Hi, we want to add a cordless pipette controller to the range, sold with a charging stand. It's the hand-held pump that lab staff push a serological pipette into, and they use it all day. It has to take 0.1 to 100 mL pipettes, with mouth ends from 4.8 to 8.0 mm. One hand must do all the filling and emptying, with fingertip control of the flow. Letting liquid run out by gravity and blowing out the last drop must feel clearly different. Touching a control mustn't shift the liquid in a small pipette, and a full one mustn't drip for a minute with the finger off. I'd like 25 mL of water drawn in 5 s at top speed, at least six speeds, and the speed and charge on show.

Keep the handpiece under 200 g and the finger force under 9 N. It should shrug off a 20 N squeeze on a flow control and 20 N pushing a pipette in. Docked, the set must fit in 180 x 80 mm of bench and under a shelf at 190 mm. It should lift out with one hand, and a spill on the stand mustn't stop it charging. We want eight hours of on-and-off work and a full charge within four hours from our 5 V, 1 A adapter (3.5 x 1.35 mm plug, centre plus), in the stand or straight into the handpiece. Users change the battery without tools.

Rooms are 10 to 35 °C and everything gets wiped with 70% ethanol. People will overfill it, so it must take the standard 25 mm, 0.45 µm disc filter with Luer spigots, and any reusable piece that gets wet must stand 20 minutes of steam at 121 °C. We plan 30,000 a year and need the whole set, stand included, to leave the factory at 45 euros or less.

## Design

**What the brief asks of the air path**

The pump has to draw 25 mL / 5 s = 5 mL/s of air out of the pipette, and also blow air in. The smallest pipette holds only 0.1 mL, so the valves must not act as little pistons. The 45 euro limit rules out a second pump or electric valves if one pump can do both jobs.

**One pump, two directions**

1. *One diaphragm pump that always turns the same way.* Its inlet and outlet each pass through a hand-worked valve, and the valve not in use vents its side of the pump. Two pumps would be simpler to pipe, but a second motor adds 21.8 g and its cost. Solenoid valves would draw current and give the finger no fine control.

2. *Pump size.* The crank throw is 0.8 mm, so the stroke is 1.6 mm. The silicone diaphragm works between a 16 mm chamber and an 8 mm pad: π/3 × (8² + 8×4 + 4²) × 1.6 = 188 mm³ a turn. At an estimated 2,800 rpm under load and 70% filling, that gives about 6 mL/s. A stock brushed motor drives a brass eccentric and an acetal rod. Two flaps cut in one silicone sheet are the pump's valves.

**Valves that don't move the liquid**

3. *A stem sliding across a rubber port seal.* The obvious valve is a sealed plunger in the pipette's own air. With this 4.65 mm stem and 2.45 mm of travel before opening, it would push 17 mm² × 2.45 = 42 µL, nearly half of the smallest pipette. Here the plain stem slides sideways past a 1.1 mm hole and displaces nothing. A V notch in the stem then uncovers the hole by degrees, which gives the fingertip control. The stem's O-ring only shuts the pump's vent.

4. *Upper trigger, filling.* The vent shuts at 1.9 mm, the pump starts at about 2.1 mm and the notch opens at 2.45 mm, so suction is there before the pipette is connected.

5. *Lower trigger, emptying.* The notch opens at about 1 mm with the vent open, and the pipette drains by gravity. At 4.5 mm the trigger's rim meets a sprung finger on the valve block and lifts it 0.6 mm, which is the felt check. The pump starts at about 5.8 mm. A dwindling groove closes the vent between 5.6 and 9.4 mm, so the blow-out grows gently.

6. *One trigger shape for both.* The lower switch simply sits 3.7 mm further back. Each return spring gives (50 − 27.7) × 0.19 = 4.2 N at rest and 6.1 N after the 10 mm stroke, which leaves room under 9 N for seals, check and switch.

**A shape that fits the hand and the shelf**

7. *A pistol grip.* In a straight body the nose (52 mm), its head (14), triggers (35), pump (35) and cell (52) add up to 188 mm before any shell or stand, against a 190 mm shelf. So the cell lies in the barrel, and the valves and pump fill the handle.

8. *Docked by the handle.* The handle is raked 17° and the barrel docks at 13.5°, so the handle stands 3.5° off vertical and lifts straight out. Two spring pins touch studs in the butt, pressed only by the handpiece's weight, so there is no latch to work. The pins stand on bosses in a gutter with a drain through the base. A socket in a lug under the butt takes the plug directly.

9. *One 14500 cell, 3.6 V and 700 mAh.* It holds 2.52 Wh, or 8.4 h at a mean 0.3 W. It lies under a lid that slides 5 mm back and lifts off.

**A nose that comes apart at the sink**

10. *Cone, adapter, filter and seat form one stack.* The cone screws on a 30 x 2 mm thread until its rim meets the housing, which squeezes the silicone 0.5 mm below the filter and 0.2 mm above it; this seal is still to be leak-tested. A 16 mm hexagon on the nose head carries the torque into the housing. The cone is PP and the adapter and seat are silicone, because those are the pieces that get steamed.

11. *A tapered bore, 9.3 to 4.3 mm over 22 mm, takes every mouth end.* Separate adapters by size would be lost.

**How each family is made**

- Housing halves, lid, stand, base, valve block, cover, pump frame and pump plates: injection-moulded ABS. At 30,000 a year the tools pay back, and screw bosses, ribs and hooks come free. This asks for draft and 2 mm outer walls.
- Triggers, stems, rod and clamp plate: moulded acetal, which slides well. The stem's parting line runs along its flats, away from the lands that slide on the port seals.
- Cone and nose head: moulded PP; the cone's core unscrews.
- Bezel: moulded PC. Window: die-cut PC sheet.
- Adapter, seat, diaphragm and keys: compression-moulded silicone. Port seals: compression-moulded NBR. Flap sheet: die-cut silicone.
- Eccentric: turned brass with an off-centre shaft hole. Return springs: coiled stainless wire. Circuit board: FR4.
- Bought: motor, cell, switches, display, sockets, contact pins and studs, filter, tubing, O-rings, screws and feet.

**Order of assembly**

1. Clamp the diaphragm to the rod. Fix the eccentric to the motor. Fit both to the pump frame, then add chamber plate, flap sheet, head and four screws.
2. Press the port seals into the valve block and cement on the cover. Press the stems, with their O-rings, into the triggers and fit them with the springs. Leak-test.
3. Set keys, bezel and window on the board.
4. Lay switches, socket, studs, pump, valves and nose head in the right half. Push on the hoses, solder the wires and add the display.
5. Close the left half and drive four screws from the right side.
6. Fit cell and lid, then seat, filter, adapter and cone.
7. Press the pins into the stand, wire the socket, screw on the base and stick on the feet.

**Check against the brief**

- Mouth ends 4.8 to 8.0 mm: met on size. A 4.8 mm end touches only the last 2 mm of the taper, so its grip is the weakest and must be tested.
- 25 mL in 5 s: 25 / 6 = about 4.2 s estimated; to be tested, as it rests on the 70% filling and on the 2,800 rpm, which falls as the cell runs down.
- Liquid not shifted by a touch: the sliding stem displaces nothing, but the whole isn't shown; to be tested with a 0.1 mL pipette. With all play taken up, pump start and valve opening nearly coincide, so the tolerances of cam, switch and notch have to be added up and the cam set earlier if the valve can open first.
- One-handed filling and emptying, fingertip control: both triggers lie under the fingers; to be tested.
- No drip in a minute: to be tested.
- Gravity and blow-out distinct: about 3.5 mm of gravity travel, then the check; feel to be tested.
- Six speeds: eight planned by motor duty cycle; to be tested with firmware.
- Speed and charge on show: the display has a digit and charge bars for them; to be tested with firmware.
- Under 200 g: the shell is about 300 cm² × 0.2 cm × 1.05 = 63 g and the main bought parts 52 g, which leaves 85 g for the rest. To be weighed.
- Under 9 N: estimated peak 7.8 N at the check; to be tested.
- 20 N on a trigger: 20 / 7 mm² = 2.9 MPa if the block's end bears evenly on its two 1.3 mm ribs. The end is slightly coned and meets their inner edges first, so this is to be tested.
- 20 N on a pipette: about 0.3 MPa on the filter's face; the bought filter is to be tested.
- Docked size: met without the plug, about 162 x 67 x 169 mm; a straight plug may need more than the 18 mm left behind. The adapter's plug has to be measured together with the bend of its cable and, if they need more, the stand's socket set further in.
- One-handed lift: met in the open, as nothing latches; missed under the shelf. The handle must rise about 60 mm to clear the stand and the shelf leaves 21 mm, so the stand has to be drawn forward first. The stand's walls round the handle must be lowered until it comes free within those 21 mm; whether so shallow a slot still holds the nose-heavy handpiece against a knock, and upright enough to keep both studs on their pins, has to be tested.
- Spills: the pins' seats stand 0.7 mm above the gutter's sloping bed at their centres, but almost flush with it on the uphill side; drainage to be tested, and the gutter deepened if liquid stays on the seats.
- Eight hours: 8.4 h calculated, only 5% over and on an estimated draw, so not shown: ageing and a 10 °C room both cost capacity. To be tested in real use; if it falls short, the cell needs more capacity.
- Charge in four hours: 700 mAh at a charging current of 270 mA takes 2.6 h plus the taper, about 3 h; to be tested.
- Adapter plug in stand and handpiece: met; both sockets are 3.5 x 1.35 mm with the centre pin wired to plus.
- Battery without tools: met for the lid, which slides and lifts off by hand. The cell's plug sits about 13 mm behind the cell's end, on the back of the display's board; whether fingers can part it there must be tried, and the plug brought nearer if not.
- 10 to 35 °C: to be tested.
- Ethanol: to be tested, above all on ABS around the screws.
- Filter: met for one 25 mm across its shell, as the pocket is 25.4 mm and the seat's 3.7 mm bore grips the Luer spigot. Some are named for their membrane and are wider, so your filter must be measured, and the nose widened if it doesn't fit. The filter is also the only guard against an overfill; once wet it chokes the flow and must be replaced.
- Steam: PP and silicone suit 121 °C; the fits afterwards are to be tested.
- 45 euros: not costed; parts, tools and assembly must be priced before release. One pump, a stock motor, hand-worked valves and a shared trigger serve it.

The model that follows still has the high stand, with its socket at the old depth. Please don't release the stand for tooling until the lower walls have been drawn and tried and your adapter's plug has been measured.

design.py (build123d, millimetres) builds the pieces and their assembly, and ends with product, the parts list, where each made piece names the folder of its shop programs. Its other words: bodies: what moves as one, the first standing still; joins: how the copies of a body hold; joints: a tree, each at 0 in the pose drawn; after: joints that move first; holds_by: the pair that keeps a setting, or hand, or load; stops: copies that meet at the end of a range; loops: pins that close a linkage; followers: pushed along until they touch; springs: their two ends; cables: drawn only; order: each copy with the way it comes from, and how far; show: about six seconds of the product at work; comes_out: pulls right out; along: threaded on before the wire is fixed; bends: pressed aside as the other moves; limbs: a latch, tab or flap that bends as part of its piece; yearly: how many are made in a year; spec: the ratings, loads, sizes and flows of such a product; tolerances: datums, sizes and fits that matter, by piece. Part 1 of 2:

FILE: design.py
"""Cordless pipette controller, 0.1 to 100 mL, docked in its charging stand."""
import math
from functools import cache

from build123d import *


# Handpiece: origin on the nose's axis under the head, x rearward along the barrel. Outlines are (x, z, corner radius).
TILT, RAKE, DISPLAY_SLOPE = 13.5, 17, 44
HAND = Pos(-58, 0, 142.5) * Rot(0, TILT, 0)
HALF, WALL, DRAFT, RIB = 14.5, 2, 2.5, 1.3
TOP, BUTT = 28.5, -96
GRIP = [(-HALF, -8, 0), (6, -8, 0), (6, 2, 0), (57.5, -3, 17), (86, BUTT, 0), (129, BUTT, 0), (113.5, -44, 70), (104.5, -24, 45),
        (102.5, -8.5, 8), (124.5, -1, 0), (94, TOP, 0), (-HALF, TOP, 22)]
RING_D, RING_H = 35, 7.4
GROOVES, GROOVE_TOP, GROOVE_PITCH, GROOVE_W, GROOVE_DEEP = 8, -42.7, 5.7, 2.8, 0.6
CASE_SCREWS, SCREW_SEAT, PILOT = [(10.5, 10.5), (60, -0.5), (100, -3), (109.5, -85.5)], 3.5, 1.7

# Battery bay
LID_FRONT, LID_EDGE, LID_TRAVEL, THUMB_X, THUMB_H = 17.5, 21.7, 5, 25, 0.6
PEGS, PEG_D, HOOK_Y, HOOK_T = [(33, 18.6), (78, 18.6)], 2.2, 7.5, 2
CATCH, JAW_L, JAW_T, DETENT = (45, 17.3), 13, 2.6, 0.8  # the peg that the lid's spring jaws snap over
LID_STOP = CATCH[0] + JAW_L + 2.3 + LID_TRAVEL  # a rib of the cell's bed ends the lid's slide where it lifts off
HOOK_FACE = Plane((0, -HOOK_Y, PEGS[0][1]), z_dir=(0, -1, 0.015))
CELL_D, CELL_L, CELL_X, CELL_Z = 14.4, 52, 31, 19  # 14500 with its protection board

# Display: x across, y up its slope, z out of its face
DISPLAY = Pos(111.6, 0, 11.5) * Rot(0, DISPLAY_SLOPE, 0) * Rot(0, 0, 90)
BEZEL_W, BEZEL_L, BEZEL_T, BEZEL_Z, WINDOW_T, WINDOW_Y = 22, 28, 1.2, -1.75, 0.5, 5.3
TAB_X, TAB_Y, TAB_T = (9.9, 12.2), (-7, 12), 1.4  # the bezel's tabs, caught in slots of both halves
KEYS, KEY_D = [(-4.75, -5.3), (4.75, -5.3)], 6.6
KEY_TRAVEL, KEY_SQUEEZE, TACT_H = 0.25, 0.35, 1.5
BOARD_W, BOARD_Y, BOARD_T, BOARD_Z = 23.4, (-10.5, 20), 1.2, -5.9
LCD_PINS = [(2 * k - 9, 12.3) for k in range(10)]
CELL_PLUG, HARNESS_PLUG = (0, 16.6), (0, -7)  # on the board's back, the first facing the bay

# Triggers and valves: x from the face that stops the trigger's rim
TRIGGER_PITCH, TRIGGER_D, TRIGGER_L, HOLLOW, STROKE, RIM_D, RIM_T = 21, 14, 20, 1.6, 10, 16.4, 1.5
CAM_Z = 2.15  # lifts the switch's roller 1.6, midway between its click and its stop
CAM_X, RAMP = 8.3, 3  # the crest of its 45 degree ramp, which starts the pump before the fill valve opens
STAGGER = TRIGGER_PITCH * math.tan(math.radians(RAKE))
UPPER = Pos(66.5, 0, -16)
LOWER = UPPER * Pos(STAGGER, 0, -TRIGGER_PITCH)
CUP_FLOOR, STEM_D, STEM_AF, STEM_ENDS, CHAMFER = -16.2, 4.65, 2.8, (-15, 22.8), 0.3
TANG_D, TANG_L, STEM_HOLE = 3.8, 2.5, STEM_D - 0.08
GLAND_D, GLAND_W, GLAND_X = 3.1, 1.3, 3.6  # for an O-ring 3 x 1, squeezed by 14%
NECK_D, NECK, NOTCH_TIP, NOTCH_SLOPE = 2.6, (5.2, 10.8, 13), 17.3, 8
BORE, BARREL_D, PORT, BORE_END, BLOCK_END = 4.8, 8.4, 15.8, 33.1, 34.3
VALVES = [(Pos(), 5.5, 0), (UPPER.inverse() * LOWER, 9.2, 3.8)]  # place, and the sizes of valve_bore
SEALS = [(20.3, 0), (STAGGER + 18.9, -TRIGGER_PITCH)]  # the notch reaches their holes after 2.4 and 1 of the stroke
SEAL_D, SEAL_L, SEAL_HOLE, SEAL_POCKET = 3.8, 3.7, 1.1, 3.5
DECK_Y, DECK_T, COVER_T, CHANNEL_W, COVER_PINS = 5.6, 1.8, 3.4, 1.5, [(15.6, 1.6), (27.2, -14.5)]
NOSE_CHANNEL = [(SEALS[0][0], 1.5), (SEALS[0][0], -3), (SEALS[1][0], -11.5), SEALS[1]]
SUCTION_CHANNEL = [(PORT, -2), (PORT, -4), (21, -12.5), (21, -22.5)]
NOSE_TIP = Pos(NOSE_CHANNEL[0][0], -DECK_Y - COVER_T / 2, 9.5)
SUCTION_TIP = Pos(SUCTION_CHANNEL[-1][0], -DECK_Y - COVER_T / 2, -30.5) * Rot(180, 0, 0)
PRESSURE_TIP = VALVES[1][0] * Pos(PORT, 0, -10.5) * Rot(180, 0, 0)
FINGER_TIP, FINGER_ROOT, FINGER_Z, FINGER_T, FINGER_W = 12, 31, -12.5, 2, 3
SPRING_D, SPRING_WIRE, SPRING_FREE, SPRING_L = 10.2, 0.7, 50, RIM_T + STROKE - CUP_FLOOR
SWITCHES = [place * Pos(x, 6, 13.75) * Rot(-90, 0, 0) for place, x in ((UPPER, 6.7), (LOWER, 10.4))]
HOSE_D, HOSE_BORE, HOSE_ON, SPIGOT_D, BARB_D, PASSAGE = 5, 3, 4.5, 3.3, 3.8, 1.3  # barbs of 1.27 x the hose's bore
HOSE_Y, HOSE_Z, HOSE_CLIPS, LEADS_X = 2.5, 6.5, (34, 66), 97  # where the right half holds the nose hose and the leads

# Pump: origin on the motor's face, z up the handle. Its plates stack along the z of STACK.
PUMP = Pos(104.4, 0, -66.3) * Rot(0, -RAKE, 0)
PLATE, CRANK, CHAMBER_D, RUBBER_D, CHAMBER_T, HEAD_T = 21, 0.8, 16, 18, 5.2, 2
STACK = Pos(-12, 0, -PLATE / 2) * Rot(0, -90, 0) * Rot(0, 0, -90)
PUMP_SCREWS, MOTOR_SCREWS = [(x, y) for x in (-8, 8) for y in (-8, 8)], [(0, -8.5), (0, 8.5)]
MOTOR_SEAT, MOTOR_HOLE, SHELF_W, BOSS_L, PIPE_Z = 6.1, 2.2, 23.4, 6.5, 2.6
FLAP_T, FLAP_LIFT, FLAP_X, FLAP_SEAT, FLAP_HINGE, FLAP_POCKET = 0.8, 7, 3.5, 0.4, 4, (4.8, 6)
FLAP_BED, POCKET_DEEP, FLAP_BEAD = CHAMBER_T - FLAP_T, 0.7, 0.1
SEAT_RISE, SEAT_SLOPE = 0.1, 2.4  # a seat bends its flap so far, and leans as the flap then does
PUMP_PORTS = [(FLAP_X, FLAP_SEAT), (-FLAP_X, FLAP_HINGE - 1.2)]  # inlet, outlet
PUMP_TIPS = [Pos(x, PLATE / 2 + 5.2, PIPE_Z) * Rot(-90, 0, 0) for x, _ in PUMP_PORTS]
PAD_D, WEB, FOLD, BEAD, SQUEEZED = 8, 0.55, 0.8, 1.1, 0.95  # the diaphragm's web, and its rim and hub, free and clamped
REACH = -STACK.position.X - SQUEEZED / 2  # from the diaphragm to the motor's axis
ROD = STACK * Pos(0, 0, -SQUEEZED / 2) * Rot(0, math.degrees(math.atan2(CRANK, REACH)), 0)  # at mid-stroke
CRANK_BODY, CRANK_PIN, CRANK_Z, SHAFT_END, SHAFT_HOLE, SET_SCREW_Z = 6, 4, (-3, -8.8, -12.5), -8, 2.02, -5.8
BUFFER_Y, BUFFER_T, BUFFER_SQUEEZE = -6.2, 3, 0.4

# Nose
COLLAR, FLUTES, CONE_L, CONE_D, TIP_D, CONE_WALL = (0, -10.7), 20, 52, 26, 16.8, 1.7
TIP_HOLE, LIP_T, MOUTH_Z = 12, 1.6, 0.2 - CONE_L
THREAD_D, THREAD_PITCH, SKIRT, NECK_AF, FILTER_D, FILTER_T, ADAPTER_WAIST = 30, 2, -7.6, 16, 25, 4, -40
THREAD_END, HEAD_TIP = -0.4, Pos(0, 0, 13.6)

# Stand, in the product's frame
FLOOR = 3
SIDE = [(-56, FLOOR, 0), (83.3, FLOOR, 0), (82.7, 14, 30), (74.3, 38.5, 200), (53.5, 76, 15), (-6.5, 53.5, 150), (-55.5, 11, 8)]
PANEL = [(-46, FLOOR, 0), (75.3, FLOOR, 0), (74.8, 13, 30), (66, 32, 150), (48.5, 61.5, 12), (-1, 47, 110), (-45.5, 10, 6)]
FRONT, CREASE, APEX, REAR, PANEL_RISE = (-56, -17.5, FLOOR), (49, -32.5, FLOOR), (52, -22, 73), (83.3, -19.5, FLOOR), 1.5
SLOT_Z, SILL_Z, SILL_W = 40, 36.5, 21
LEAD_IN, GUTTER_X, GUTTER_DEEP, DRAIN_X, DRAIN_D = (7, 12), 11.5, 3, 41.5, 4.4
FEET = [(x, s * y, FLOOR) for x, y in ((-44, 12.5), (60, 22)) for s in (-1, 1)]
BASE = [(-53.6, -15.3), (-43.6, -16.7), (-43.6, -18.3), (49, -31.4), (72.9, -22.4), (72.9, -20.8), (81, -17.7), (81, -3), (82.3, -3)]
BASE_SCREWS = [(-36, 0, 14), (60, -7, 27), (60, 7, 27)]  # x, y, top of the base's tower
DOCK, LUG = Pos(34.5, 0, 16.4), 11  # the underside of the handle's lug
STUDS, PIN_D, PIN_SEAT, PIN_STROKE = [Pos(x, 0, BUTT) for x in (99, 106)], 3, 2.3, (-0.7, 1.3)  # charging contacts, plus and minus
PINS = [Pos((HAND * stud).position) * Pos(0, 0, -PIN_SEAT) for stud in STUDS]
MOUTH = Pos(0, 10.8, -3.6)  # brings a socket's mouth to the origin
HAND_SOCKET = DOCK * Pos(0, 0, 1.2) * Rot(0, 0, -90) * Rot(90, 0, 0) * MOUTH
STAND_SOCKET = Pos(80.7, 0, 7.9) * Rot(180, 0, 0) * Rot(0, 0, 90) * MOUTH

# Bought units, each in its own frame
MOTOR_ON_PUMP, MOTOR_TAGS = Rot(180, 0, 0) * Rot(0, 0, 90), [(x, 0, -14.8) for x in (-8.05, 8.05)]
SWITCH_HOLES, SWITCH_HINGE, SWITCH_TAGS = (-3.25, 3.25), (-5.4, 5.3, 2.9), [(x, -3.25, 2.9) for x in (-5.08, 0, 5.08)]
SOCKET_TAGS = [(0, 0, -1.5), (0, -5, -1.5)]  # centre pin, sleeve

UP, DOWN = (Align.CENTER, Align.CENTER, Align.MIN), (Align.CENTER, Align.CENTER, Align.MAX)


def outline(corners, inset=0):
    with BuildSketch() as shape:
        Polygon(*[c[:2] for c in corners], align=None)
        for x, y, radius in (c for c in corners if len(c) > 2 and c[2]):
            fillet(shape.vertices().sort_by_distance((x, y))[0], radius)
        if inset:
            offset(amount=-inset, kind=Kind.INTERSECTION)
    return shape.sketch


def span(x0, x1, y0, y1, radius=0, inset=0):
    return outline([(x0, y0, radius), (x1, y0, radius), (x1, y1, radius), (x0, y1, radius)], inset)


def regular(across, sides=0):
    """A circle, or a polygon measured across its flats."""
    with BuildSketch() as shape:
        RegularPolygon(across / 2, sides, major_radius=False) if sides else Circle(across / 2)
    return shape.sketch


def prism(shape, plane, depth, taper=0):
    """The sketch drawn out along the plane's normal, narrowing by taper degrees."""
    with BuildPart() as part:
        with BuildSketch(plane):
            add(shape)
        extrude(amount=depth)
        if taper:
            draft([f for f in part.faces() if abs(f.normal_at().dot(plane.z_dir)) < 0.5], plane, taper)
    return part.part


def turned(*profile, axis=Axis.Z):
    """A solid of revolution from its half section in the XZ plane."""
    with BuildPart() as part:
        with BuildSketch(Plane.XZ):
            add(outline(profile))
        revolve(axis=axis)
    return part.part


def rib(shape, top, place=Pos()):
    """A rib of the left half, from the side wall to within top of the seam."""
    return place * prism(shape, Plane.XZ.offset(top), HALF - top, -0.6)


def spigot(length):
    """A barbed spigot with its tip at the origin; the passage is left to the piece."""
    r = SPIGOT_D / 2
    return turned((0, 0), (HOSE_BORE / 2 - 0.05, 0), (BARB_D / 2, -2), (r, -2.2), (r, -length), (0, -length))


@cache
def grip(inset):
    """The left half of barrel and handle, inset from its skin."""
    with BuildPart() as body:
        add(prism(outline(GRIP, inset), Plane.XZ, HALF - inset, DRAFT))
        for x, z, radius in ((50, TOP, 14), (120, -70, 9), (78, -70, 6)):  # crown, palm, fingers
            fillet(body.faces().sort_by(Axis.Y)[0].edges().sort_by_distance((x, -HALF, z))[0], radius - inset)
        for x, z, radius in ((110, 13, 1.5), (105, BUTT, 3)):  # round the display and the butt
            if radius > inset:
                fillet([e for e in body.faces().sort_by_distance((x, -3, z))[0].edges() if e.center().Y < -0.01], radius - inset)
        add(prism(span(-20, 7, -10, 3), Plane.XZ, HALF), mode=Mode.SUBTRACT)
    return body.part


@cache
def ring(inset):
    """The left half of the ring over the nose."""
    with BuildPart() as part:
        Cylinder(RING_D / 2 - inset, RING_H, align=UP)
        if not inset:
            fillet(part.edges().group_by(Axis.Z)[-1], 1.2)
        add(prism(span(-20, 20, inset, RING_H - inset - 0.1), Plane.XZ, 20, 0.6), mode=Mode.INTERSECT)
    return part.part


@cache
def skin():
    """The left half's outside: grooved palm, ring and socket lug."""
    with BuildPart() as grooves:
        with BuildSketch(Plane.XZ):
            for k in range(GROOVES):
                with Locations((115 + k * GROOVE_PITCH * math.tan(math.radians(RAKE)), GROOVE_TOP - k * GROOVE_PITCH)):
                    SlotOverall(24, GROOVE_W)
        extrude(amount=HALF + 1, both=True)
        add(grip(GROOVE_DEEP), mode=Mode.SUBTRACT)
    with BuildPart() as body:
        add([grip(0), ring(0), HAND.inverse() * DOCK * prism(span(-LUG / 2, LUG / 2, 0, 7), Plane.XZ, LUG / 2, 1)])
        add(grooves, mode=Mode.SUBTRACT)
    return body.part


def lid_zone(inset, taper=0):
    corners = [(LID_FRONT + 1.5, LID_EDGE, 2.5), (110, LID_EDGE), (110, TOP + 2), (LID_FRONT - 0.5, TOP + 2)]
    return prism(outline(corners, inset), Plane.XZ, HALF, taper)


def bezel_outline(inset, draft=0):
    x, y = BEZEL_W / 2, BEZEL_L / 2
    return outline([(-x, -y, 5), (x, -y - 2 * draft, 5), (x, y + 2 * draft, 1.5), (-x, y, 1.5)], inset)


def board_outline(inset=0):
    x, (y0, y1) = BOARD_W / 2, BOARD_Y
    return outline([(3 - x, y0), (x - 3, y0), (x, y0 + 3), (x, y1 - 6), (x - 6, y1), (6 - x, y1), (-x, y1 - 6), (-x, y0 + 3)], inset)


def switch_post(switch, root):
    """Keeps a switch on its pegs; it rises from y = -root."""
    x, y, z = switch.position
    return Pos(x, y - 0.1, z) * prism(span(-1.4, 1.4, -0.7, 0.7), Plane.XZ, y + root, -0.6)


def case_half(right):
    """A housing half as it lies on the left; the right one has the groove for the other's lip, the screw wells and the switch pegs."""
    lug = HAND.inverse() * DOCK
    with BuildPart() as seats:
        for place in (UPPER, LOWER):
            add([rib(span(-8, 0, z, z + RIB), 0, place) for z in (7.3, -7.3 - RIB)])  # stop the trigger's rim
            add(rib(span(-5, STROKE + RIM_T / 2, -1.15 - RIB, -1.15), 7.3, place))  # carries its ear, and ends short of the lower switch's tag
            add(rib(span(27.5, 27.5 + RIB, -5.4, 5.4), 1.5, place))  # holds the valve's barrel
            add(rib(span(BLOCK_END - 2.5, 45, -RIB / 2, RIB / 2), 1.5, place))  # takes the trigger's thrust
        face = STACK.position.X - CHAMBER_T - HEAD_T - BUFFER_T + BUFFER_SQUEEZE
        add(rib(span(face - 4, face, -RIB / 2, RIB / 2), 0, PUMP * Pos(0, 0, BUFFER_Y - PLATE / 2)))  # presses the pump's buffer
        add([rib(span(-15, -15 + RIB, -PLATE - 2, 2), 8.5, PUMP), rib(span(-21.3, -7, -11, -11 + RIB), 8.5, PUMP)])
        add([rib(span(5.6, 5.6 + RIB, z, z + 5.5), 4, PUMP) for z in (-5.8, 12.6)])  # catch the motor in a fall
        add(rib(span(-RIB / 2, RIB / 2, 12.9, 19), 1, lug))  # backs the socket
        bed = CELL_Z - CELL_D / 2 - 0.15
        add(rib(span(CELL_X - 1.5, CELL_X + CELL_L + 1.5, bed - RIB, bed), 0))
        add([rib(span(x, x + RIB, bed - 0.5, 15), 0) for x in (CELL_X - 1.6, CELL_X + 8, LID_STOP, CELL_X + CELL_L + 0.4)])
        for y0, y1 in ((-8.5, -4.5), (2, 4), (13.7, 15.7)):  # fingers that grip the board's edge; the first takes the push on a key
            add(DISPLAY * prism(span(y0, y1, BOARD_Z - 2, BEZEL_Z - 0.2), Plane.YZ.offset(-HALF), 4))
        add(DISPLAY * Rot(0, -0.6, 0) * prism(bezel_outline(-2), Plane.XY.offset(BEZEL_Z - 1.3), 1.2))
        for x, z in CASE_SCREWS:
            add(rib(regular(6.6 if right else 4.6), 0, Pos(x, 0, z)))
        if right:
            for place in SWITCHES:
                at = Pos(place.position.X, 0, place.position.Z)
                add(rib(span(-5, 5, -2, 1.5), 11.8, at))
                with Locations(*[at * Pos(x, -9, 0) * Rot(90, 0, 0) for x in SWITCH_HOLES]):
                    Cylinder(0.95, 3, align=UP)
            for x in HOSE_CLIPS:
                add(rib(span(x, x + RIB, HOSE_Z - 3.7, bed - 0.5), 0))
                add(prism(span(x - 1, x + 2, 0.1 - HOSE_D / 2, HOSE_D / 2 - 0.1), Plane.XZ.shift_origin((0, 0, HOSE_Z)), HOSE_Y + HOSE_D / 2 + 0.1, 0.6), mode=Mode.SUBTRACT)
            add([rib(span(x, x + RIB, -39, -35), 6) for x in (LEADS_X - 0.6 - RIB, LEADS_X + 0.6)])  # a fork for the leads
        for x, z in (*PEGS, CATCH):  # the lid's hooks slide on these
            add([rib(regular(PEG_D), HOOK_Y, Pos(x, 0, z)), rib(span(-1.5, 4, -1.5, 1.5), HOOK_Y + HOOK_T + 0.15, Pos(x, 0, z))])
        add(grip(WALL / 2), mode=Mode.INTERSECT)
        if not right:
            add(switch_post(SWITCHES[0], HALF - 1))
    play = 0.1 * right
    with BuildSketch() as lip:  # left out at the nose, the lid, the display, the contacts and the grooved palm
        add(outline(GRIP, 1.05 - play))
        add(outline(GRIP, WALL + play), mode=Mode.SUBTRACT)
        for zone in ((-20, 20, -10, 9), (16, 90, 20, 30), (85, 130, 1, 30), (95, 131, -100, -39)):
            add(span(*zone, inset=play), mode=Mode.SUBTRACT)
    with BuildPart() as half:
        add(skin())
        add([grip(WALL), ring(WALL)], mode=Mode.SUBTRACT)
        add(seats)
        add(prism(lip.sketch, Plane.XZ, 1.1 if right else -1), mode=Mode.SUBTRACT if right else Mode.ADD)
        with BuildPart(mode=Mode.SUBTRACT):
            add(lid_zone(-0.12, 0.6))
            add(prism(regular(NECK_AF + 0.2, 6), Plane.XY.offset(-1), 4))
            add(DISPLAY * Rot(0, 0.6, 0) * prism(bezel_outline(-0.1, 0.12), Plane.XY.offset(BEZEL_Z - 0.12), 2.5))
            add(DISPLAY * prism(bezel_outline(1.2, 0.12), Plane.XY.offset(BEZEL_Z - 1.7), 2))
            add(DISPLAY * prism(span(-TAB_X[1], TAB_X[1], *TAB_Y, inset=-0.1), Plane.XY.offset(BEZEL_Z - TAB_T - 0.05), TAB_T + 0.1))
            add(DISPLAY * prism(board_outline(-0.1), Plane.XY.offset(BOARD_Z - 0.1), BOARD_T + 0.2))
            add(PUMP * STACK * prism(span(-10.6, 10.6, -10.6, 10.6), Plane.XY.offset(-3.1), CHAMBER_T + HEAD_T + 3.2))
            add(lug * prism(span(-3, 3.7, -3.3, 3.3), Plane.XY.offset(1.15), 8))
            with Locations(lug):
                Cylinder(2.1, 4)
            add([place * make_stud(0.05) for place in STUDS])
            for place in (UPPER, LOWER):
                add(place * turned((-15, 0), (0, 0), (0, TRIGGER_D / 2 + 0.2), (-15, TRIGGER_D / 2 + 0.2), axis=Axis.X))
                add(place * turned((26, 0), (BLOCK_END + 0.05, 0), (BLOCK_END + 0.05, BARREL_D / 2 + 0.05), (26, BARREL_D / 2 + 0.05), axis=Axis.X))
            with Locations(Pos(CELL_X + CELL_L / 2, 0, CELL_Z) * Rot(0, 90, 0)):
                Cylinder(CELL_D / 2 + 0.1, CELL_L - 4)
            add(screw_holes(right))
    return half.part


def pilot():
    return turned((0, 0), (PILOT / 2 + 0.05, 0), (PILOT / 2 - 0.05, 10.5), (0, 10.5))


def screw_holes(right):
    well = turned((0, 0), (1.2, 0), (1.25, SCREW_SEAT), (2.25, SCREW_SEAT), (2.4, HALF + 1), (0, HALF + 1))
    return [Pos(x, 0, z) * Rot(90, 0, 0) * (well if right else pilot()) for x, z in CASE_SCREWS]


def make_left_housing():
    return case_half(False)


def make_right_housing():
    return case_half(True).mirror(Plane.XZ)


def lid_hook(sprung):
    """Slides level onto its peg. The short hooks hold the lid down; the sprung pair keeps it from sliding back."""
    r = PEG_D / 2 + 0.05
    if sprung:
        back = [(-2.9, -r - JAW_T), (JAW_L + 2.2, -r - JAW_T), (JAW_L + 2.6, 10)]
        slit = [(r, 0), (JAW_L, 0), (JAW_L, -r), (-0.45, -r), (-0.45 - DETENT, DETENT - r), (-2.9, -r)]
    else:
        back, slit = [(-2.9, -r - 1.8), (r + 2.2, -r - 1.8), (r + 2.6, 10)], [(r, -r), (-1.5, -r), (-2.9, -r - 0.6)]
    return outline([*back, (-3.3, 10), (-2.9, r), (r, r), *slit])


def make_battery_lid():
    with BuildPart() as hooks:
        for x, z in (*PEGS, CATCH):
            add(Pos(x, 0, z) * prism(lid_hook((x, z) == CATCH), Plane.XZ.offset(HOOK_Y - 0.2), HOOK_T + 0.2))
        split(bisect_by=HOOK_FACE)
        add(grip(WALL / 2), mode=Mode.INTERSECT)
    with BuildPart() as thumb:
        with BuildSketch(Plane.XY.offset(TOP - WALL + 0.1)):
            for k in range(4):
                with Locations((THUMB_X + 2 * k, 0)):
                    SlotOverall(3.5 + 3.2 * k, 1, rotation=90)
        extrude(amount=WALL + 1)
        add(Pos(0, 0, THUMB_H) * grip(0), mode=Mode.INTERSECT)
    with BuildPart() as lid:
        add(grip(0))
        add(grip(WALL), mode=Mode.SUBTRACT)
        add(lid_zone(0.1), mode=Mode.INTERSECT)
        add([hooks, thumb])
        mirror(about=Plane.XZ)
    return lid.part


def panel():
    with BuildSketch() as shape:
        add(bezel_outline(0))
        with Locations(*KEYS):
            Circle(KEY_D / 2 + 0.1, mode=Mode.SUBTRACT)
    return shape.sketch


def make_bezel():
    with BuildPart() as bezel:
        with BuildSketch():
            add(panel())
            with Locations((0, WINDOW_Y)):
                RectangleRounded(15.5, 10, 0.6, mode=Mode.SUBTRACT)
        extrude(amount=BEZEL_T)
        with BuildSketch():
            add(span(*TAB_X, *TAB_Y, 0.5))
            mirror(about=Plane.YZ)
        extrude(amount=-TAB_T)
    return bezel.part


def make_window():
    """Clear self-adhesive sheet that closes the bezel's whole face."""
    return prism(panel(), Plane.XY, WINDOW_T)


def make_key():
    """A rubber boot: its skirt is squeezed between board and bezel, and its thin dome carries the post that works the switch."""
    r, board = KEY_D / 2, BOARD_Z + BOARD_T - BEZEL_Z
    with BuildPart() as key:
        with BuildSketch(Plane.XZ):
            with BuildLine():
                Polyline((r, 1.85), (r, -0.1), (4.1, KEY_SQUEEZE), (4.7, KEY_SQUEEZE), (4.7, board), (3.95, board), (3.95, -0.9), (r - 0.6, -0.9),
                         (r - 0.6, 1.6), (1, 2.15), (1, board + TACT_H), (0, board + TACT_H), (0, 2.85))
                TangentArc((0, 2.85), (r, 1.85), tangent=(1, 0))
            make_face()
        revolve(axis=Axis.Z)
    return key.part


def make_board():
    with BuildPart() as board:
        with BuildSketch():
            add(board_outline())
            with Locations(*LCD_PINS):
                Circle(0.45, mode=Mode.SUBTRACT)
        extrude(amount=BOARD_T)
    return board.part


def make_trigger():
    r, hole, key = TRIGGER_D / 2, STEM_HOLE / 2, STEM_ENDS[0] + TANG_L
    with BuildPart() as trigger:
        add(turned((-TRIGGER_L, 0), (0, 0), (0, r), (-TRIGGER_L, r - 0.2), axis=Axis.X))
        with Locations(Pos(HOLLOW - TRIGGER_L - 16, 0, 0) * Rot(90, 0, 0)):
            Cylinder(16, 20, mode=Mode.SUBTRACT)  # for the finger
        fillet(trigger.faces().sort_by(Axis.X)[0].edges(), 0.5)
        with Locations((HOLLOW - TRIGGER_L + 0.8, 0, 0)):
            Sphere(1.2)
        with BuildSketch(Plane.YZ):  # ears, and a rim that is oval to pass the lower switch
            Ellipse(r + 0.1, RIM_D / 2)
            add(span(-10.5, 10.5, -1, CAM_Z))
        extrude(amount=RIM_T)
        add(prism(span(7.2, 10.5, -1, CAM_Z), Plane.YZ.offset(RIM_T), 9.3, 0.6))  # cam for the switch's roller
        add(prism(outline([(CAM_X, CAM_Z), (CAM_X + RAMP, CAM_Z - RAMP), (CAM_X + RAMP, CAM_Z)]), Plane.XZ.offset(-12), 6), mode=Mode.SUBTRACT)
        add(turned((RIM_T, 0), (RIM_T, 5.5), (CUP_FLOOR, 5.25), (CUP_FLOOR, 3.7), (-6, 3.55), (-6, 2.6), (-6.4, hole), (key, hole), (key, 0), axis=Axis.X), mode=Mode.SUBTRACT)
        with BuildSketch(Plane.YZ.offset(key)):  # takes the stem's tang, and so turns its notch to the seal
            Circle(TANG_D / 2 + 0.12)
            Rectangle(STEM_D, STEM_AF + 0.06, mode=Mode.INTERSECT)
        extrude(amount=-TANG_L, taper=1.5, mode=Mode.SUBTRACT)
        with Locations(Pos(STEM_ENDS[0], 0, 0) * Rot(0, -90, 0)):
            Cone(1.3, 1.2, 1.2, align=UP, mode=Mode.SUBTRACT)  # room for the vestige of the stem's gate
    return trigger.part


def make_stem():
    """Its plain land slides across the port seal and displaces nothing; then a growing V notch meters the air, which passes along the flats.
    Both sides are alike, so that it fits either way up."""
    r, neck, (x0, x1), (n0, n1, n2) = STEM_D / 2, NECK_D / 2, STEM_ENDS, NECK
    with BuildPart() as stem:
        add(turned((x0, 0), (x0, TANG_D / 2), (x0 + TANG_L + 0.1, TANG_D / 2), (x0 + TANG_L + 0.7, r), (n0, r), (n0, neck, 0.4), (n1, neck), (n2, r), (x1 - 1.2, r), (x1, r - 0.7), (x1, 0), axis=Axis.X))
        with BuildSketch(Plane.XZ):
            add(span(GLAND_X - GLAND_W / 2, GLAND_X + GLAND_W / 2, GLAND_D / 2, r + 1))
        revolve(axis=Axis.X, mode=Mode.SUBTRACT)
        with BuildSketch(Plane.XZ):
            add([outline([(x0, STEM_AF / 2 - CHAMFER), (x0 + 1, STEM_AF / 2), (GLAND_X - 1.6, STEM_AF / 2), (GLAND_X - 1.6, r + 1), (x0, r + 1)]), span(n1, x1, STEM_AF / 2, r + 1)])
            mirror(about=Plane.XZ)
        extrude(amount=STEM_D, both=True, mode=Mode.SUBTRACT)
        notch = Pos(NOTCH_TIP, r, 0) * Rot(0, 0, NOTCH_SLOPE) * prism(outline([(0, 0), (1.75, -1), (1.75, 1)]), Plane.YZ, n1 - NOTCH_TIP)
        add([notch, notch.mirror(Plane.XZ)], mode=Mode.SUBTRACT)
    return stem.part


def make_port_seal():
    """Tight in its pocket; the cover presses its tip 0.4 onto the stem."""
    r, hole = SEAL_D / 2, SEAL_HOLE / 2
    return turned((hole, 0), (r, 0), (r, 1.9), (1.2, SEAL_L), (hole, SEAL_L))


def manifold_outline(inset=0):
    return outline([(x, z, 1.5) for x, z in ((12.8, 4), (12.8, -5), (18.4, -13.5), (18.4, -25), (29.8, -25), (29.8, -11.5), (24.2, -3), (24.2, 4))], inset)


def valve_bore(enters, bleed):
    """Blind. The O-ring shuts the pump's vent where it enters, or by degrees along a dwindling groove that is bleed long."""
    b, mouth = BORE / 2, enters - 1.2
    with BuildPart() as bore:
        add(turned((0, 0), (BORE_END, 0), (BORE_END, b), (enters, b), (mouth, 3.05), (0, 3.05), axis=Axis.X))
        if bleed:
            with Locations(Pos(mouth, 0, b) * Rot(0, 90, 0)):
                Cone(0.62, 0.18, enters + bleed - mouth, align=UP)
    return bore.part


def deck(hollow=False):
    """The flat that carries the manifold cover, or the hollow under it between the barrels."""
    with BuildPart() as part:
        add(prism(manifold_outline(), Plane.XZ, DECK_Y, 3))
        add(prism(span(0, 40, BARREL_D / 2 + 0.1 - TRIGGER_PITCH, -BARREL_D / 2 - 0.1), Plane.XZ, DECK_Y - DECK_T, 1), mode=Mode.INTERSECT if hollow else Mode.SUBTRACT)
    return part.part


def make_valve_block():
    r, seat, face = BARREL_D / 2, RIM_T + STROKE, Plane.XZ.offset(DECK_Y)
    with BuildPart() as block:
        for place, enters, _ in VALVES:
            add(place * turned((enters - 1.2, 0), (BLOCK_END, 0), (BLOCK_END - 0.15, r), (seat + 1.8, r), (seat + 1.3, 6.5), (seat, 6.5), (seat, r), (enters - 1.2, r), axis=Axis.X))
        split(bisect_by=face, keep=Keep.BOTTOM)
        add([deck(), switch_post(UPPER.inverse() * SWITCHES[1], DECK_Y - DECK_T), PRESSURE_TIP * spigot(7)])
        add(prism(span(FINGER_ROOT, FINGER_ROOT + 2, 3 - TRIGGER_PITCH, -3), Plane.XZ.offset(-2.5), 5))
        x, z = FINGER_TIP, FINGER_Z  # the lower trigger's rim lifts this finger between draining and blowing out
        add(prism(outline([(x, z), (x + 1.3, z - 0.9), (x + 3.8, z), (FINGER_ROOT, z), (FINGER_ROOT, z + FINGER_T), (x, z + FINGER_T)]), Plane.XZ.offset(-FINGER_W / 2), FINGER_W))
        with BuildSketch(face):
            with Locations(*COVER_PINS):
                Circle(0.75)
        extrude(amount=1.2)
        for (x, z), d in (*[(at, SEAL_POCKET) for at in SEALS], (SUCTION_CHANNEL[0], CHANNEL_W)):
            with Locations(Pos(x, -DECK_Y, z) * Rot(-90, 0, 0)):
                Cone(d / 2 + 0.03, d / 2 - 0.04, DECK_Y - 0.3, align=UP, mode=Mode.SUBTRACT)
        with Locations(PRESSURE_TIP):
            Cylinder(PASSAGE / 2, 10, align=DOWN, mode=Mode.SUBTRACT)
        add([place * valve_bore(*vent) for place, *vent in VALVES], mode=Mode.SUBTRACT)
    return block.part


def make_manifold_cover():
    """In the block's frame. One channel joins both port seals to the nose; the other leads from the upper bore down to the pump's inlet."""
    face = Plane.XZ.offset(DECK_Y)
    with BuildPart() as cover:
        add([prism(manifold_outline(0.3), face, COVER_T), NOSE_TIP * spigot(6), SUCTION_TIP * spigot(6)])
        with BuildSketch(face):
            for line in (NOSE_CHANNEL, SUCTION_CHANNEL):
                for a, b in zip(line, line[1:]):
                    SlotCenterPoint((Vector(a) + Vector(b)) / 2, b, CHANNEL_W)
            with Locations(*COVER_PINS):
                Circle(0.82)
        extrude(amount=COVER_T - 1.2, mode=Mode.SUBTRACT)
        with Locations(NOSE_TIP, SUCTION_TIP):
            Cylinder(PASSAGE / 2, 8.5, align=DOWN, mode=Mode.SUBTRACT)
    return cover.part


def make_spring():
    return turned(*[(SPRING_D / 2 - t, z) for t, z in ((SPRING_WIRE, 0), (0, 0), (0, SPRING_L), (SPRING_WIRE, SPRING_L))])


def plate_outline():
    return span(-PLATE / 2, PLATE / 2, -PLATE / 2, PLATE / 2, 1)


def make_pump_frame():
    front = STACK.position.X
    with BuildPart() as frame:
        add(prism(outline([(front, -SHELF_W / 2), (5, 0.2 - SHELF_W / 2, 2), (5, SHELF_W / 2 - 0.2, 2), (front, SHELF_W / 2)]), Plane.XY.offset(-3), 3))
        split(bisect_by=Plane((0, 0, -2), z_dir=(-0.01, 0, 1)))
        add(STACK * prism(plate_outline(), Plane.XY.reverse(), 3, 0.7))
        with Locations(*[STACK * Pos(x, y, 0) * Rot(180, 0, 0) for x, y in PUMP_SCREWS]):
            Cone(2.25, 2.15, BOSS_L, align=UP)
            Cone(PILOT / 2 + 0.03, PILOT / 2 - 0.03, BOSS_L, align=UP, mode=Mode.SUBTRACT)
        with Locations(STACK):
            Cylinder(CHAMBER_D / 2, 6, mode=Mode.SUBTRACT)
            Cylinder(RUBBER_D / 2 + 0.25, 2 * SQUEEZED, mode=Mode.SUBTRACT)
        with Locations((0, 0), (0, CRANK)):
            Cylinder(MOTOR_SEAT / 2, 5, mode=Mode.SUBTRACT)  # centres the motor's boss and lets the eccentric through
        with Locations(*MOTOR_SCREWS):
            Cylinder(MOTOR_HOLE / 2, 5, mode=Mode.SUBTRACT)
    return frame.part


def make_eccentric():
    """About the crank pin's axis. It slips onto the motor's shaft, and a set screw holds it."""
    body, pin, (top, shoulder, end) = CRANK_BODY / 2, CRANK_PIN / 2, CRANK_Z
    with BuildPart() as eccentric:
        add(turned((0, end), (pin - CHAMFER, end), (pin, end + CHAMFER), (pin, shoulder), (body, shoulder), (body, top), (0, top)))
        with Locations((-CRANK, 0, 0)):
            add(turned((0, SHAFT_END - 1.2), (SHAFT_HOLE / 2, SHAFT_END - 0.6), (SHAFT_HOLE / 2, top), (0, top)), mode=Mode.SUBTRACT)
        with Locations(Pos(-CRANK, 0, SET_SCREW_Z) * Rot(0, 90, 0)):
            Cylinder(1, CRANK_BODY, align=UP, mode=Mode.SUBTRACT)  # M2
    return eccentric.part


def make_rod():
    """About the diaphragm's centre. The eye is greased."""
    eye, pad = -math.hypot(REACH, CRANK), -SQUEEZED / 2
    with BuildPart() as rod:
        add(turned((0, -7.7), (2.1, -7.7), (2.2, -2.3), (PAD_D / 2, pad - 1.2), (PAD_D / 2, pad), (1.8, pad), (1.8, -pad), (0, -pad)))
        with BuildSketch(Plane.XZ):
            add(outline([(-2, eye), (2, eye), (1.5, -7.2), (-1.5, -7.2)]))
            with Locations((0, eye)):
                Circle(3.5)
                Circle(CRANK_PIN / 2 + 0.05, mode=Mode.SUBTRACT)
        extrude(amount=1.45, both=True)
        with Locations((0, 0, -pad)):
            Cylinder(0.8, 7.2, align=DOWN, mode=Mode.SUBTRACT)
    return rod.part


def make_diaphragm():
    """Moulded at mid-stroke, with a fold between hub and rim. Both beads leave room in their clamps."""
    hub, rim = PAD_D / 2 + 0.1, CHAMBER_D / 2 - 0.1
    with BuildPart() as diaphragm:
        with BuildSketch(Plane.XZ):
            with BuildLine():
                for w, b in ((WEB / 2, BEAD / 2), (-WEB / 2, -BEAD / 2)):
                    Polyline((1.8, 0), (1.8, b), (hub - 1, b), (hub - 0.6, w), (hub - w / 3, w))
                    ThreePointArc((hub - w / 3, w), ((hub + rim) / 2, FOLD + w), (rim + w / 3, w))
                    Polyline((rim + w / 3, w), (rim + 0.35, b), (RUBBER_D / 2, b), (RUBBER_D / 2, 0))
            make_face()
        revolve(axis=Axis.Z)
    return diaphragm.part


def make_clamp_plate():
    return turned((1.05, 0), (PAD_D / 2, 0, 0.3), (PAD_D / 2, 1.5), (2.05, 1.5), (1.05, 0.5))


def flap_sheet_outline(grow):
    with BuildSketch() as shape:
        Circle(RUBBER_D / 2 + grow)
        add(span(-1.5 - grow, 1.5 + grow, 0, PLATE / 2 - 0.1 + grow))  # key
    return shape.sketch


def pump_plate(thick, face):
    """A plate whose face bears on the flap sheet: the pocket that one flap opens into, the other flap's seat, and a bead that seals round both.
    The beads of the two plates lie opposite, clear of the flaps' roots, so that they don't cock the flaps."""
    (wide, long), middle = FLAP_POCKET, FLAP_HINGE - FLAP_POCKET[1] / 2
    with BuildPart() as plate:
        add(prism(plate_outline(), Plane.XY, thick, 0.6))
        with Locations(*PUMP_SCREWS):
            Cone(1.18, 1.24, thick, align=UP, mode=Mode.SUBTRACT)
        add(prism(flap_sheet_outline(0.15), face, 1), mode=Mode.SUBTRACT)
        with BuildSketch(face):
            with Locations((FLAP_X, middle)):
                RectangleRounded(wide, long, 0.8)
        extrude(amount=-POCKET_DEEP, mode=Mode.SUBTRACT)
        with BuildSketch(face):
            with Locations((0, middle + 0.5)):
                RectangleRounded(2 * FLAP_X + wide + 2.2, long + 3.2, 2)
                with GridLocations(2 * FLAP_X, 0, 2, 1):
                    RectangleRounded(wide + 0.2, long + 1.2, 0.9, mode=Mode.SUBTRACT)
        extrude(amount=FLAP_BEAD)
        with Locations(Location(face) * Pos(-FLAP_X, FLAP_SEAT, SEAT_RISE) * Rot(-SEAT_SLOPE, 0, 0)):
            Cone(1.4, 1.25, 0.5, align=DOWN)
    return plate.part


def make_chamber_plate():
    with BuildPart() as plate:
        add(pump_plate(CHAMBER_T, Plane.XY.offset(FLAP_BED)))
        Cone(CHAMBER_D / 2, CHAMBER_D / 2 - 0.3, 2.7, align=UP, mode=Mode.SUBTRACT)
        with Locations(*[(-x, y) for x, y in PUMP_PORTS]):
            Cylinder(0.75, CHAMBER_T, align=UP, mode=Mode.SUBTRACT)
    return plate.part


def make_flap_sheet():
    wide, long = FLAP_POCKET
    with BuildPart() as sheet:
        with BuildSketch():
            add(flap_sheet_outline(0))
            with Locations((-FLAP_X, FLAP_HINGE), (FLAP_X, FLAP_HINGE)):
                add(outline([(-wide / 2, -long, 1), (wide / 2, -long, 1), (wide / 2, 0), (-wide / 2, 0)]), mode=Mode.SUBTRACT)
                add(outline([(-1.6, 0.8 - long, 0.6), (1.6, 0.8 - long, 0.6), (1.6, 0), (-1.6, 0)]))
        extrude(amount=FLAP_T)
    return sheet.part


def make_pump_head():
    with BuildPart() as head:
        add(pump_plate(HEAD_T, Plane((0, 0, 0), x_dir=(-1, 0, 0), z_dir=(0, 0, -1))))
        for (x, y), tip in zip(PUMP_PORTS, PUMP_TIPS):
            with Locations((x, 0, 0)):
                add(prism(outline([(-1.9, 1.5), (1.9, 1.5), (1.75, PIPE_Z + 1.75, 1.5), (-1.75, PIPE_Z + 1.75, 1.5)]), Plane.XZ.offset(0.1 - PLATE / 2), PLATE / 2 + 1.8 - y))
            add(tip * spigot(5.5))
            with Locations(Pos(x, y - 0.8, PIPE_Z) * Rot(-90, 0, 0)):
                Cylinder(PASSAGE / 2, 20, align=UP, mode=Mode.SUBTRACT)
            with Locations((x, y, PIPE_Z)):
                Cylinder(0.6, PIPE_Z + 1, align=DOWN, mode=Mode.SUBTRACT)
    return head.part


def make_nose_head():
    """The cone draws its flange down on the housing's floor."""
    r = THREAD_D / 2
    with BuildPart() as head:
        add(turned((0, -2), (FILTER_D / 2 + 0.2, -2), (FILTER_D / 2 + 0.3, SKIRT), (r - 0.6, SKIRT + 0.1), (r, SKIRT + 0.6), (r, THREAD_END), (7, -0.1), (7, 2.03), (11, 2.14),
                   (11, 3.6), (6.8, 4), (6.6, 7.4), (0, 7.65)))
        add(HEAD_TIP * spigot(6.5))
        add(prism(regular(NECK_AF, 6), Plane.XY.offset(-1), 4))  # takes the cone's torque into the housing
        add(turned((0, -2), (5.1, -2), (5, 6), (PASSAGE / 2, 6), (PASSAGE / 2, 14), (0, 14)), mode=Mode.SUBTRACT)
        with BuildSketch(Plane.XZ):  # two notches bare the filter's rim for finger and thumb
            add(span(-5, 5, SKIRT - 2, SKIRT + FILTER_T - 0.3, 1))
        extrude(amount=r, both=True, mode=Mode.SUBTRACT)
    return head.part


def make_filter_seat():
    z = SKIRT + FILTER_T - 0.2
    return turned((2.3, z), (8, z), (8, z + 1), (5.3, z + 1), (5.2, 5.5), (4.7, 6), (1.85, 6), (1.85, z + 0.8))  # with a lip to pull it by


def make_adapter():
    top, mouth, lip, nose = SKIRT + 0.5, MOUTH_Z, LIP_T - CONE_L, TIP_HOLE / 2 + 0.04  # its nose fills the cone's tip, where a finger pushes it out
    wall = lambda z: TIP_D / 2 - CONE_WALL + 0.08 + (CONE_D - TIP_D) / 2 * (z + CONE_L) / (COLLAR[1] + CONE_L)
    bore = lambda up: (9.3 - (9.3 - 4.3) * up / 22) / 2  # nose for serological pipettes: 9.3 to 4.3 over 22
    with BuildPart() as adapter:
        add(turned((bore(0), mouth), (nose, mouth), (nose, lip), (wall(lip), lip), (wall(ADAPTER_WAIST), ADAPTER_WAIST), (5.5, top), (2.3, top), (1.8, top - 0.8),
                   (1.8, mouth + 22), (bore(22), mouth + 22)))
        for up in range(3, 21, 3):  # leaves sealing ribs
            with Locations((0, 0, mouth + up)):
                Torus(bore(up) - 0.3, 0.5, mode=Mode.SUBTRACT)
    return adapter.part


def make_nose_cone():
    (top, foot), r, tip, t = COLLAR, RING_D / 2, TIP_D / 2, CONE_WALL
    slope = (CONE_D - TIP_D) / 2 / (foot + CONE_L)
    with BuildPart() as cone:
        add(turned((TIP_HOLE / 2, -CONE_L), (tip, -CONE_L, 1), (CONE_D / 2, foot, 0.6), (r - 0.15, foot, 0.8), (r, top), (THREAD_D / 2, top), (THREAD_D / 2, foot + 1.8),
                   (CONE_D / 2 - t + 1.8 * slope, foot + 1.8), (tip - t + LIP_T * slope, LIP_T - CONE_L), (TIP_HOLE / 2, LIP_T - CONE_L)))
        with PolarLocations(0, FLUTES):
            add(prism(outline([(r - 0.45, -1.4), (r + 0.5, -2), (r + 0.5, 2), (r - 0.45, 1.4)]), Plane.XY.offset(top - 1.8).reverse(), 9, -0.8), mode=Mode.SUBTRACT)
    return cone.part


@cache
def flank(panel, inset):
    """The stand's left half, or its raised panel: the side outline between two leaning facets."""
    with BuildPart() as body:
        add(prism(outline([(x, z - inset * (z == FLOOR) * 2, r) for x, z, r in (PANEL if panel else SIDE)], inset), Plane.XZ, 50))
        for a, b in ((FRONT, CREASE), (CREASE, REAR)):
            facet = Plane(a, z_dir=(Vector(b) - Vector(a)).cross(Vector(APEX) - Vector(a)))
            split(bisect_by=facet.offset(PANEL_RISE * panel - inset), keep=Keep.BOTTOM)
        fillet(body.edges().sort_by_distance((CREASE[0], -30, 25))[0], 15 - inset)
        if not inset:
            fillet([e for e in Shell(body.faces().filter_by(lambda f: f.normal_at().Y < -0.5)).edges()
                    if e.center().Z > FLOOR + 0.1 and e.distance_to((CREASE[0], -30, 25)) > 12], 2.5)
    return body.part


def slot(grow):
    """The room for the handle between the cheeks. A slope leads the heel in; a gutter runs past the contacts into the pit for the lug, which drains."""
    (toe, _, toe_z), (heel, _, heel_z) = [(HAND * Pos(x, 0, BUTT)).position for x in (GRIP[4][0] - 0.3, GRIP[5][0] + 0.2)]
    lean, y, (pit, _, pit_z) = math.tan(math.radians(RAKE - TILT)), HALF + 0.25, (DOCK * Pos(-LUG / 2 - 0.5, 0, -0.2)).position
    side = [(toe - 60 * lean, toe_z + 60), (toe, toe_z), (heel, heel_z), (heel + 0.15, SLOT_Z - LEAD_IN[1]), (heel + LEAD_IN[0], SLOT_Z),
            (70.5, SLOT_Z), (71.5, SILL_Z), (95, SILL_Z), (95, toe_z + 60)]
    plan = [(-9, -y), (heel + 1, -y), (77, 0.4 - SILL_W / 2), (90, 0.4 - SILL_W / 2)]
    bed = lambda x: (x, toe_z - GUTTER_DEEP - (x - toe) * math.tan(math.radians(TILT)))
    gutter = [(GUTTER_X - 0.2, 30), bed(GUTTER_X), bed(pit - 1.2), (pit, pit_z + 1.5), (pit + 0.05, pit_z), (heel - 0.5, pit_z), (heel - 0.3, 30)]
    with BuildPart() as trough:
        add(prism(outline(gutter, -grow), Plane.XZ.offset(-25), 50))
        add(prism(span(0, 50, -6, 6, inset=-grow), Plane.XY.offset(13), 20, -3), mode=Mode.INTERSECT)
    with BuildPart() as room:
        add(prism(outline(side, -grow), Plane.XZ.offset(-25), 50))
        add(prism(outline(plan + [(x, -y) for x, y in plan[::-1]], -grow), Plane.XY.offset(12), 70, -0.6), mode=Mode.INTERSECT)
        add(trough)
    return room.part


@cache
def stand_room():
    with BuildPart() as room:
        add(flank(False, WALL))
        add(prism(outline([(-2.5, 34), (45, 75), (-2.5, 75)]), Plane.XZ.offset(HALF + 1.2), 20, -0.6), mode=Mode.SUBTRACT)  # the cheeks' thin crests are solid
        add(flank(True, WALL))
        mirror(about=Plane.XZ)
        add(slot(WALL), mode=Mode.SUBTRACT)
    return room.part


@cache
def stand_skin():
    with BuildSketch() as back:  # the back panel lies a little below the cheeks
        add(outline([(60, 20), (80.3, 20), (84, 10), (90, 10), (90, SLOT_Z), (60, SLOT_Z)]))
        add(outline(SIDE, 0.3), mode=Mode.SUBTRACT)
    with BuildPart() as body:
        add([flank(False, 0), flank(True, 0)])
        mirror(about=Plane.XZ)
        add([slot(0), prism(back.sketch, Plane.XZ.offset(-SILL_W / 2), SILL_W)], mode=Mode.SUBTRACT)
    return body.part

def make_stand():
    with BuildPart() as stand:
        add(stand_skin())
        add(stand_room(), mode=Mode.SUBTRACT)
        with BuildPart() as inside:
            for x, y, z in BASE_SCREWS:
                with Locations((x, y, z)):
                    Cone(2.3, 2.5, 12 if y else 15, align=UP)
                    add(pilot(), mode=Mode.SUBTRACT)
            add(prism(span(77, 82, -0.6, 0.6), Plane.XY.offset(11.55), 18, -0.6))  # holds the socket down
            add([flank(False, 1), flank(False, 1).mirror(Plane.XZ)], mode=Mode.INTERSECT)
        with Locations(*PINS):
            add(turned((0, 0), (2.6, 0), (2.7, -2), (2.6, -6), (0, -6)))
            Cylinder(PIN_D / 2, 7, align=DOWN, mode=Mode.SUBTRACT)
        with Locations((DRAIN_X, 0, FLOOR)):  # the drain leads out through the base
            Cone(DRAIN_D / 2 + 1.2, DRAIN_D / 2 + 1.4, 12, align=UP)
            Cone(DRAIN_D / 2 - 0.15, DRAIN_D / 2, 14, align=UP, mode=Mode.SUBTRACT)
        add(prism(span(82.3, 86, -5.2, 5.2), Plane.XY.offset(FLOOR), 13, -1), mode=Mode.SUBTRACT)  # port
        add(prism(span(79, 86, -3.2, 3.2), Plane.XY.offset(FLOOR), 7.9, 1), mode=Mode.SUBTRACT)
    return stand.part


def make_stand_base():
    top = FLOOR + WALL
    with BuildPart() as base:
        add(prism(outline(BASE + [(x, -y) for x, y in BASE[::-1]]), Plane.XY.offset(FLOOR), WALL))
        for x, y, z in BASE_SCREWS:
            with Locations((x, y, 0)):
                add(turned((0, top), (4, top), (3.5, z), (0, z)))
                add(turned((0, FLOOR), (2.65, FLOOR), (2.25, z - SCREW_SEAT), (1.25, z - SCREW_SEAT), (1.2, z), (0, z)), mode=Mode.SUBTRACT)
        with Locations((DRAIN_X, 0, FLOOR)):
            Cylinder(DRAIN_D / 2 + 1.6, WALL, align=UP, mode=Mode.SUBTRACT)
        for x0, x1, y0, y1 in ((67.85, 69.15, -2, 2), (64.5, 68.7, -0.65, 0.65), (75, 80, 3.25, 4.55), (75, 80, -4.55, -3.25)):  # fence round the socket
            add(prism(span(x0, x1, y0, y1), Plane.XY.offset(top), 3))
    return base.part


# Bought parts


def make_hose(start, rise, via, end, fall):
    """Silicone tubing, drawn unstretched, pushed onto the spigots whose tips are start and end; it turns rise and fall beyond them."""
    on = lambda tip, z: (tip * Pos(0, 0, z)).position
    with BuildPart() as hose:
        with BuildLine():
            FilletPolyline(on(start, -HOSE_ON), on(start, rise), *via, on(end, fall), on(end, -HOSE_ON), radius=7)
        with BuildSketch(Plane(start).offset(-HOSE_ON)):
            Circle(HOSE_D / 2)
            Circle(HOSE_BORE / 2, mode=Mode.SUBTRACT)
        sweep()
    return hose.part


def make_filter():
    """The kind sold for pipette controllers: 25 across its two shells, with 6% Luer spigots."""
    r, t = FILTER_D / 2, FILTER_T / 2
    half = [(r, t), (2.2, t), (1.98, t + 7.5), (1, t + 7.5), (1, 0.8), (r - 2, 0.5)]
    return turned(*half, *[(x, -z) for x, z in half[::-1]])


def make_motor():
    """The shaft points to +z; screws and terminals lie along x."""
    with BuildPart() as motor:
        add(turned((1.02, 1.2), (3, 1.2), (3, 0), (12.2, 0, 0.9), (12.2, -9.8), (11.7, -9.8), (11.7, -12.3), (3, -12.3), (3, -13.55), (0, -13.55), (0, -2.2), (1.02, -2.2)))
        with Locations(*MOTOR_TAGS):
            Box(0.4, 2.44, 2.5, align=UP)
        with Locations(*[(y, x) for x, y in MOTOR_SCREWS]):
            Cylinder(1, 3, align=DOWN, mode=Mode.SUBTRACT)
    return motor.part


def make_motor_shaft():
    return turned((0, -2.1), (1, -2.1), (1, -SHAFT_END - 0.2), (0.8, -SHAFT_END), (0, -SHAFT_END))


def make_switch():
    with BuildPart() as case:
        with BuildSketch():
            add(span(-6.4, 6.4, -1.5, 5))
            chamfer(vertices(), 0.4)
            with Locations(*[(x, 0) for x in SWITCH_HOLES]):
                Circle(1, mode=Mode.SUBTRACT)
        extrude(amount=5.8)
        with Locations((-1.5, 3.6, 2.9)):
            Box(2.5, 2.8, 1.7, mode=Mode.SUBTRACT)
        with Locations(SWITCH_HINGE):
            Cylinder(0.65, 3.4, mode=Mode.SUBTRACT)
        with BuildSketch(Plane.XY.offset(4.6)):
            add(span(-6.4, 6.4, -1.5, 5))
            add(span(-6.2, 6.2, -1.3, 4.8), mode=Mode.SUBTRACT)
        extrude(amount=0.15, mode=Mode.SUBTRACT)
    return case.part


def make_switch_lever():
    with BuildPart() as lever:
        with Locations(Location(SWITCH_HINGE, (0, 0, 12.5))):
            Cylinder(0.6, 3.2)
            with Locations((5.4, 0, 0)):
                Box(10.8, 0.3, 3.2)
            with Locations((10.8, 2, -1.45), (10.8, 2, 1.45)):
                Box(2, 4.3, 0.3)
            with Locations((10.8, 3.4, 0)):
                Cylinder(2.4, 2.6)
                Cylinder(0.6, 3.6)
        with Locations(Location((-1.5, 4, 2.9), (-90, 0, 0))):
            Cylinder(0.8, 2.065, align=UP)
    return lever.part


def make_switch_terminals():
    with BuildPart() as tags:
        with Locations(*SWITCH_TAGS):
            Box(0.5, 3.5, 1.2)
    return tags.part


def make_tact_switch():
    with BuildPart() as body:
        Box(5.2, 5.2, 0.9, align=UP)
        with Locations((0, -1.9), (0, 1.9)):
            Box(6.6, 0.5, 0.2, align=UP)
        with Locations((0, 0, 0.6 - KEY_TRAVEL)):
            Cylinder(1.05, 1, align=UP, mode=Mode.SUBTRACT)
    return body.part


def make_tact_button():
    return turned((0, 0.6), (1, 0.6), (1, TACT_H), (0, TACT_H))


def make_lcd():
    with BuildPart() as lcd:
        with Locations((0, WINDOW_Y, 0)):
            Box(18.6, 11.6, 2.8, align=UP)
        with Locations(*[(x, y, 0.3) for x, y in LCD_PINS]):
            Box(0.5, 2.6, 1, align=UP)
            Box(0.5, 0.3, 2.5, align=DOWN)
    return lcd.part


def make_cell():
    r = CELL_D / 2
    return turned((0, 0), (r, 0, 0.8), (r, CELL_L, 0.8), (0, CELL_L))


def make_socket():
    """Barrel socket 3.5 x 1.35: the mouth faces -y, the tags point to -z."""
    with BuildPart() as body:
        add([prism(span(-3.2, 3.2, -10.8, -8.3), Plane.XY, 6.5), prism(span(-3.2, 3.2, -9.8, 0.7), Plane.XY, 3.6)])
        with Locations(MOUTH.inverse() * Rot(-90, 0, 0)):
            add(turned((0, 1), (2.61, 1), (2.61, 11.5), (0, 11.5)))
            Cylinder(1.95, 8.5, align=UP, mode=Mode.SUBTRACT)
        with Locations((3.3, -2.5, 0)):
            Box(0.6, 1.6, 6, mode=Mode.SUBTRACT)
    return body.part


def make_socket_contacts():
    with BuildPart() as metal:
        with Locations(MOUTH.inverse() * Rot(-90, 0, 0)):
            add(turned((0, 1), (0.65, 1, 0.39), (0.65, 8.5), (0, 8.5)))
        with Locations(*SOCKET_TAGS):
            Box(1.6, 0.3, 3)
        with Locations((3.3, -2.5, 0)):
            Box(0.3, 1.6, 6)
    return metal.part
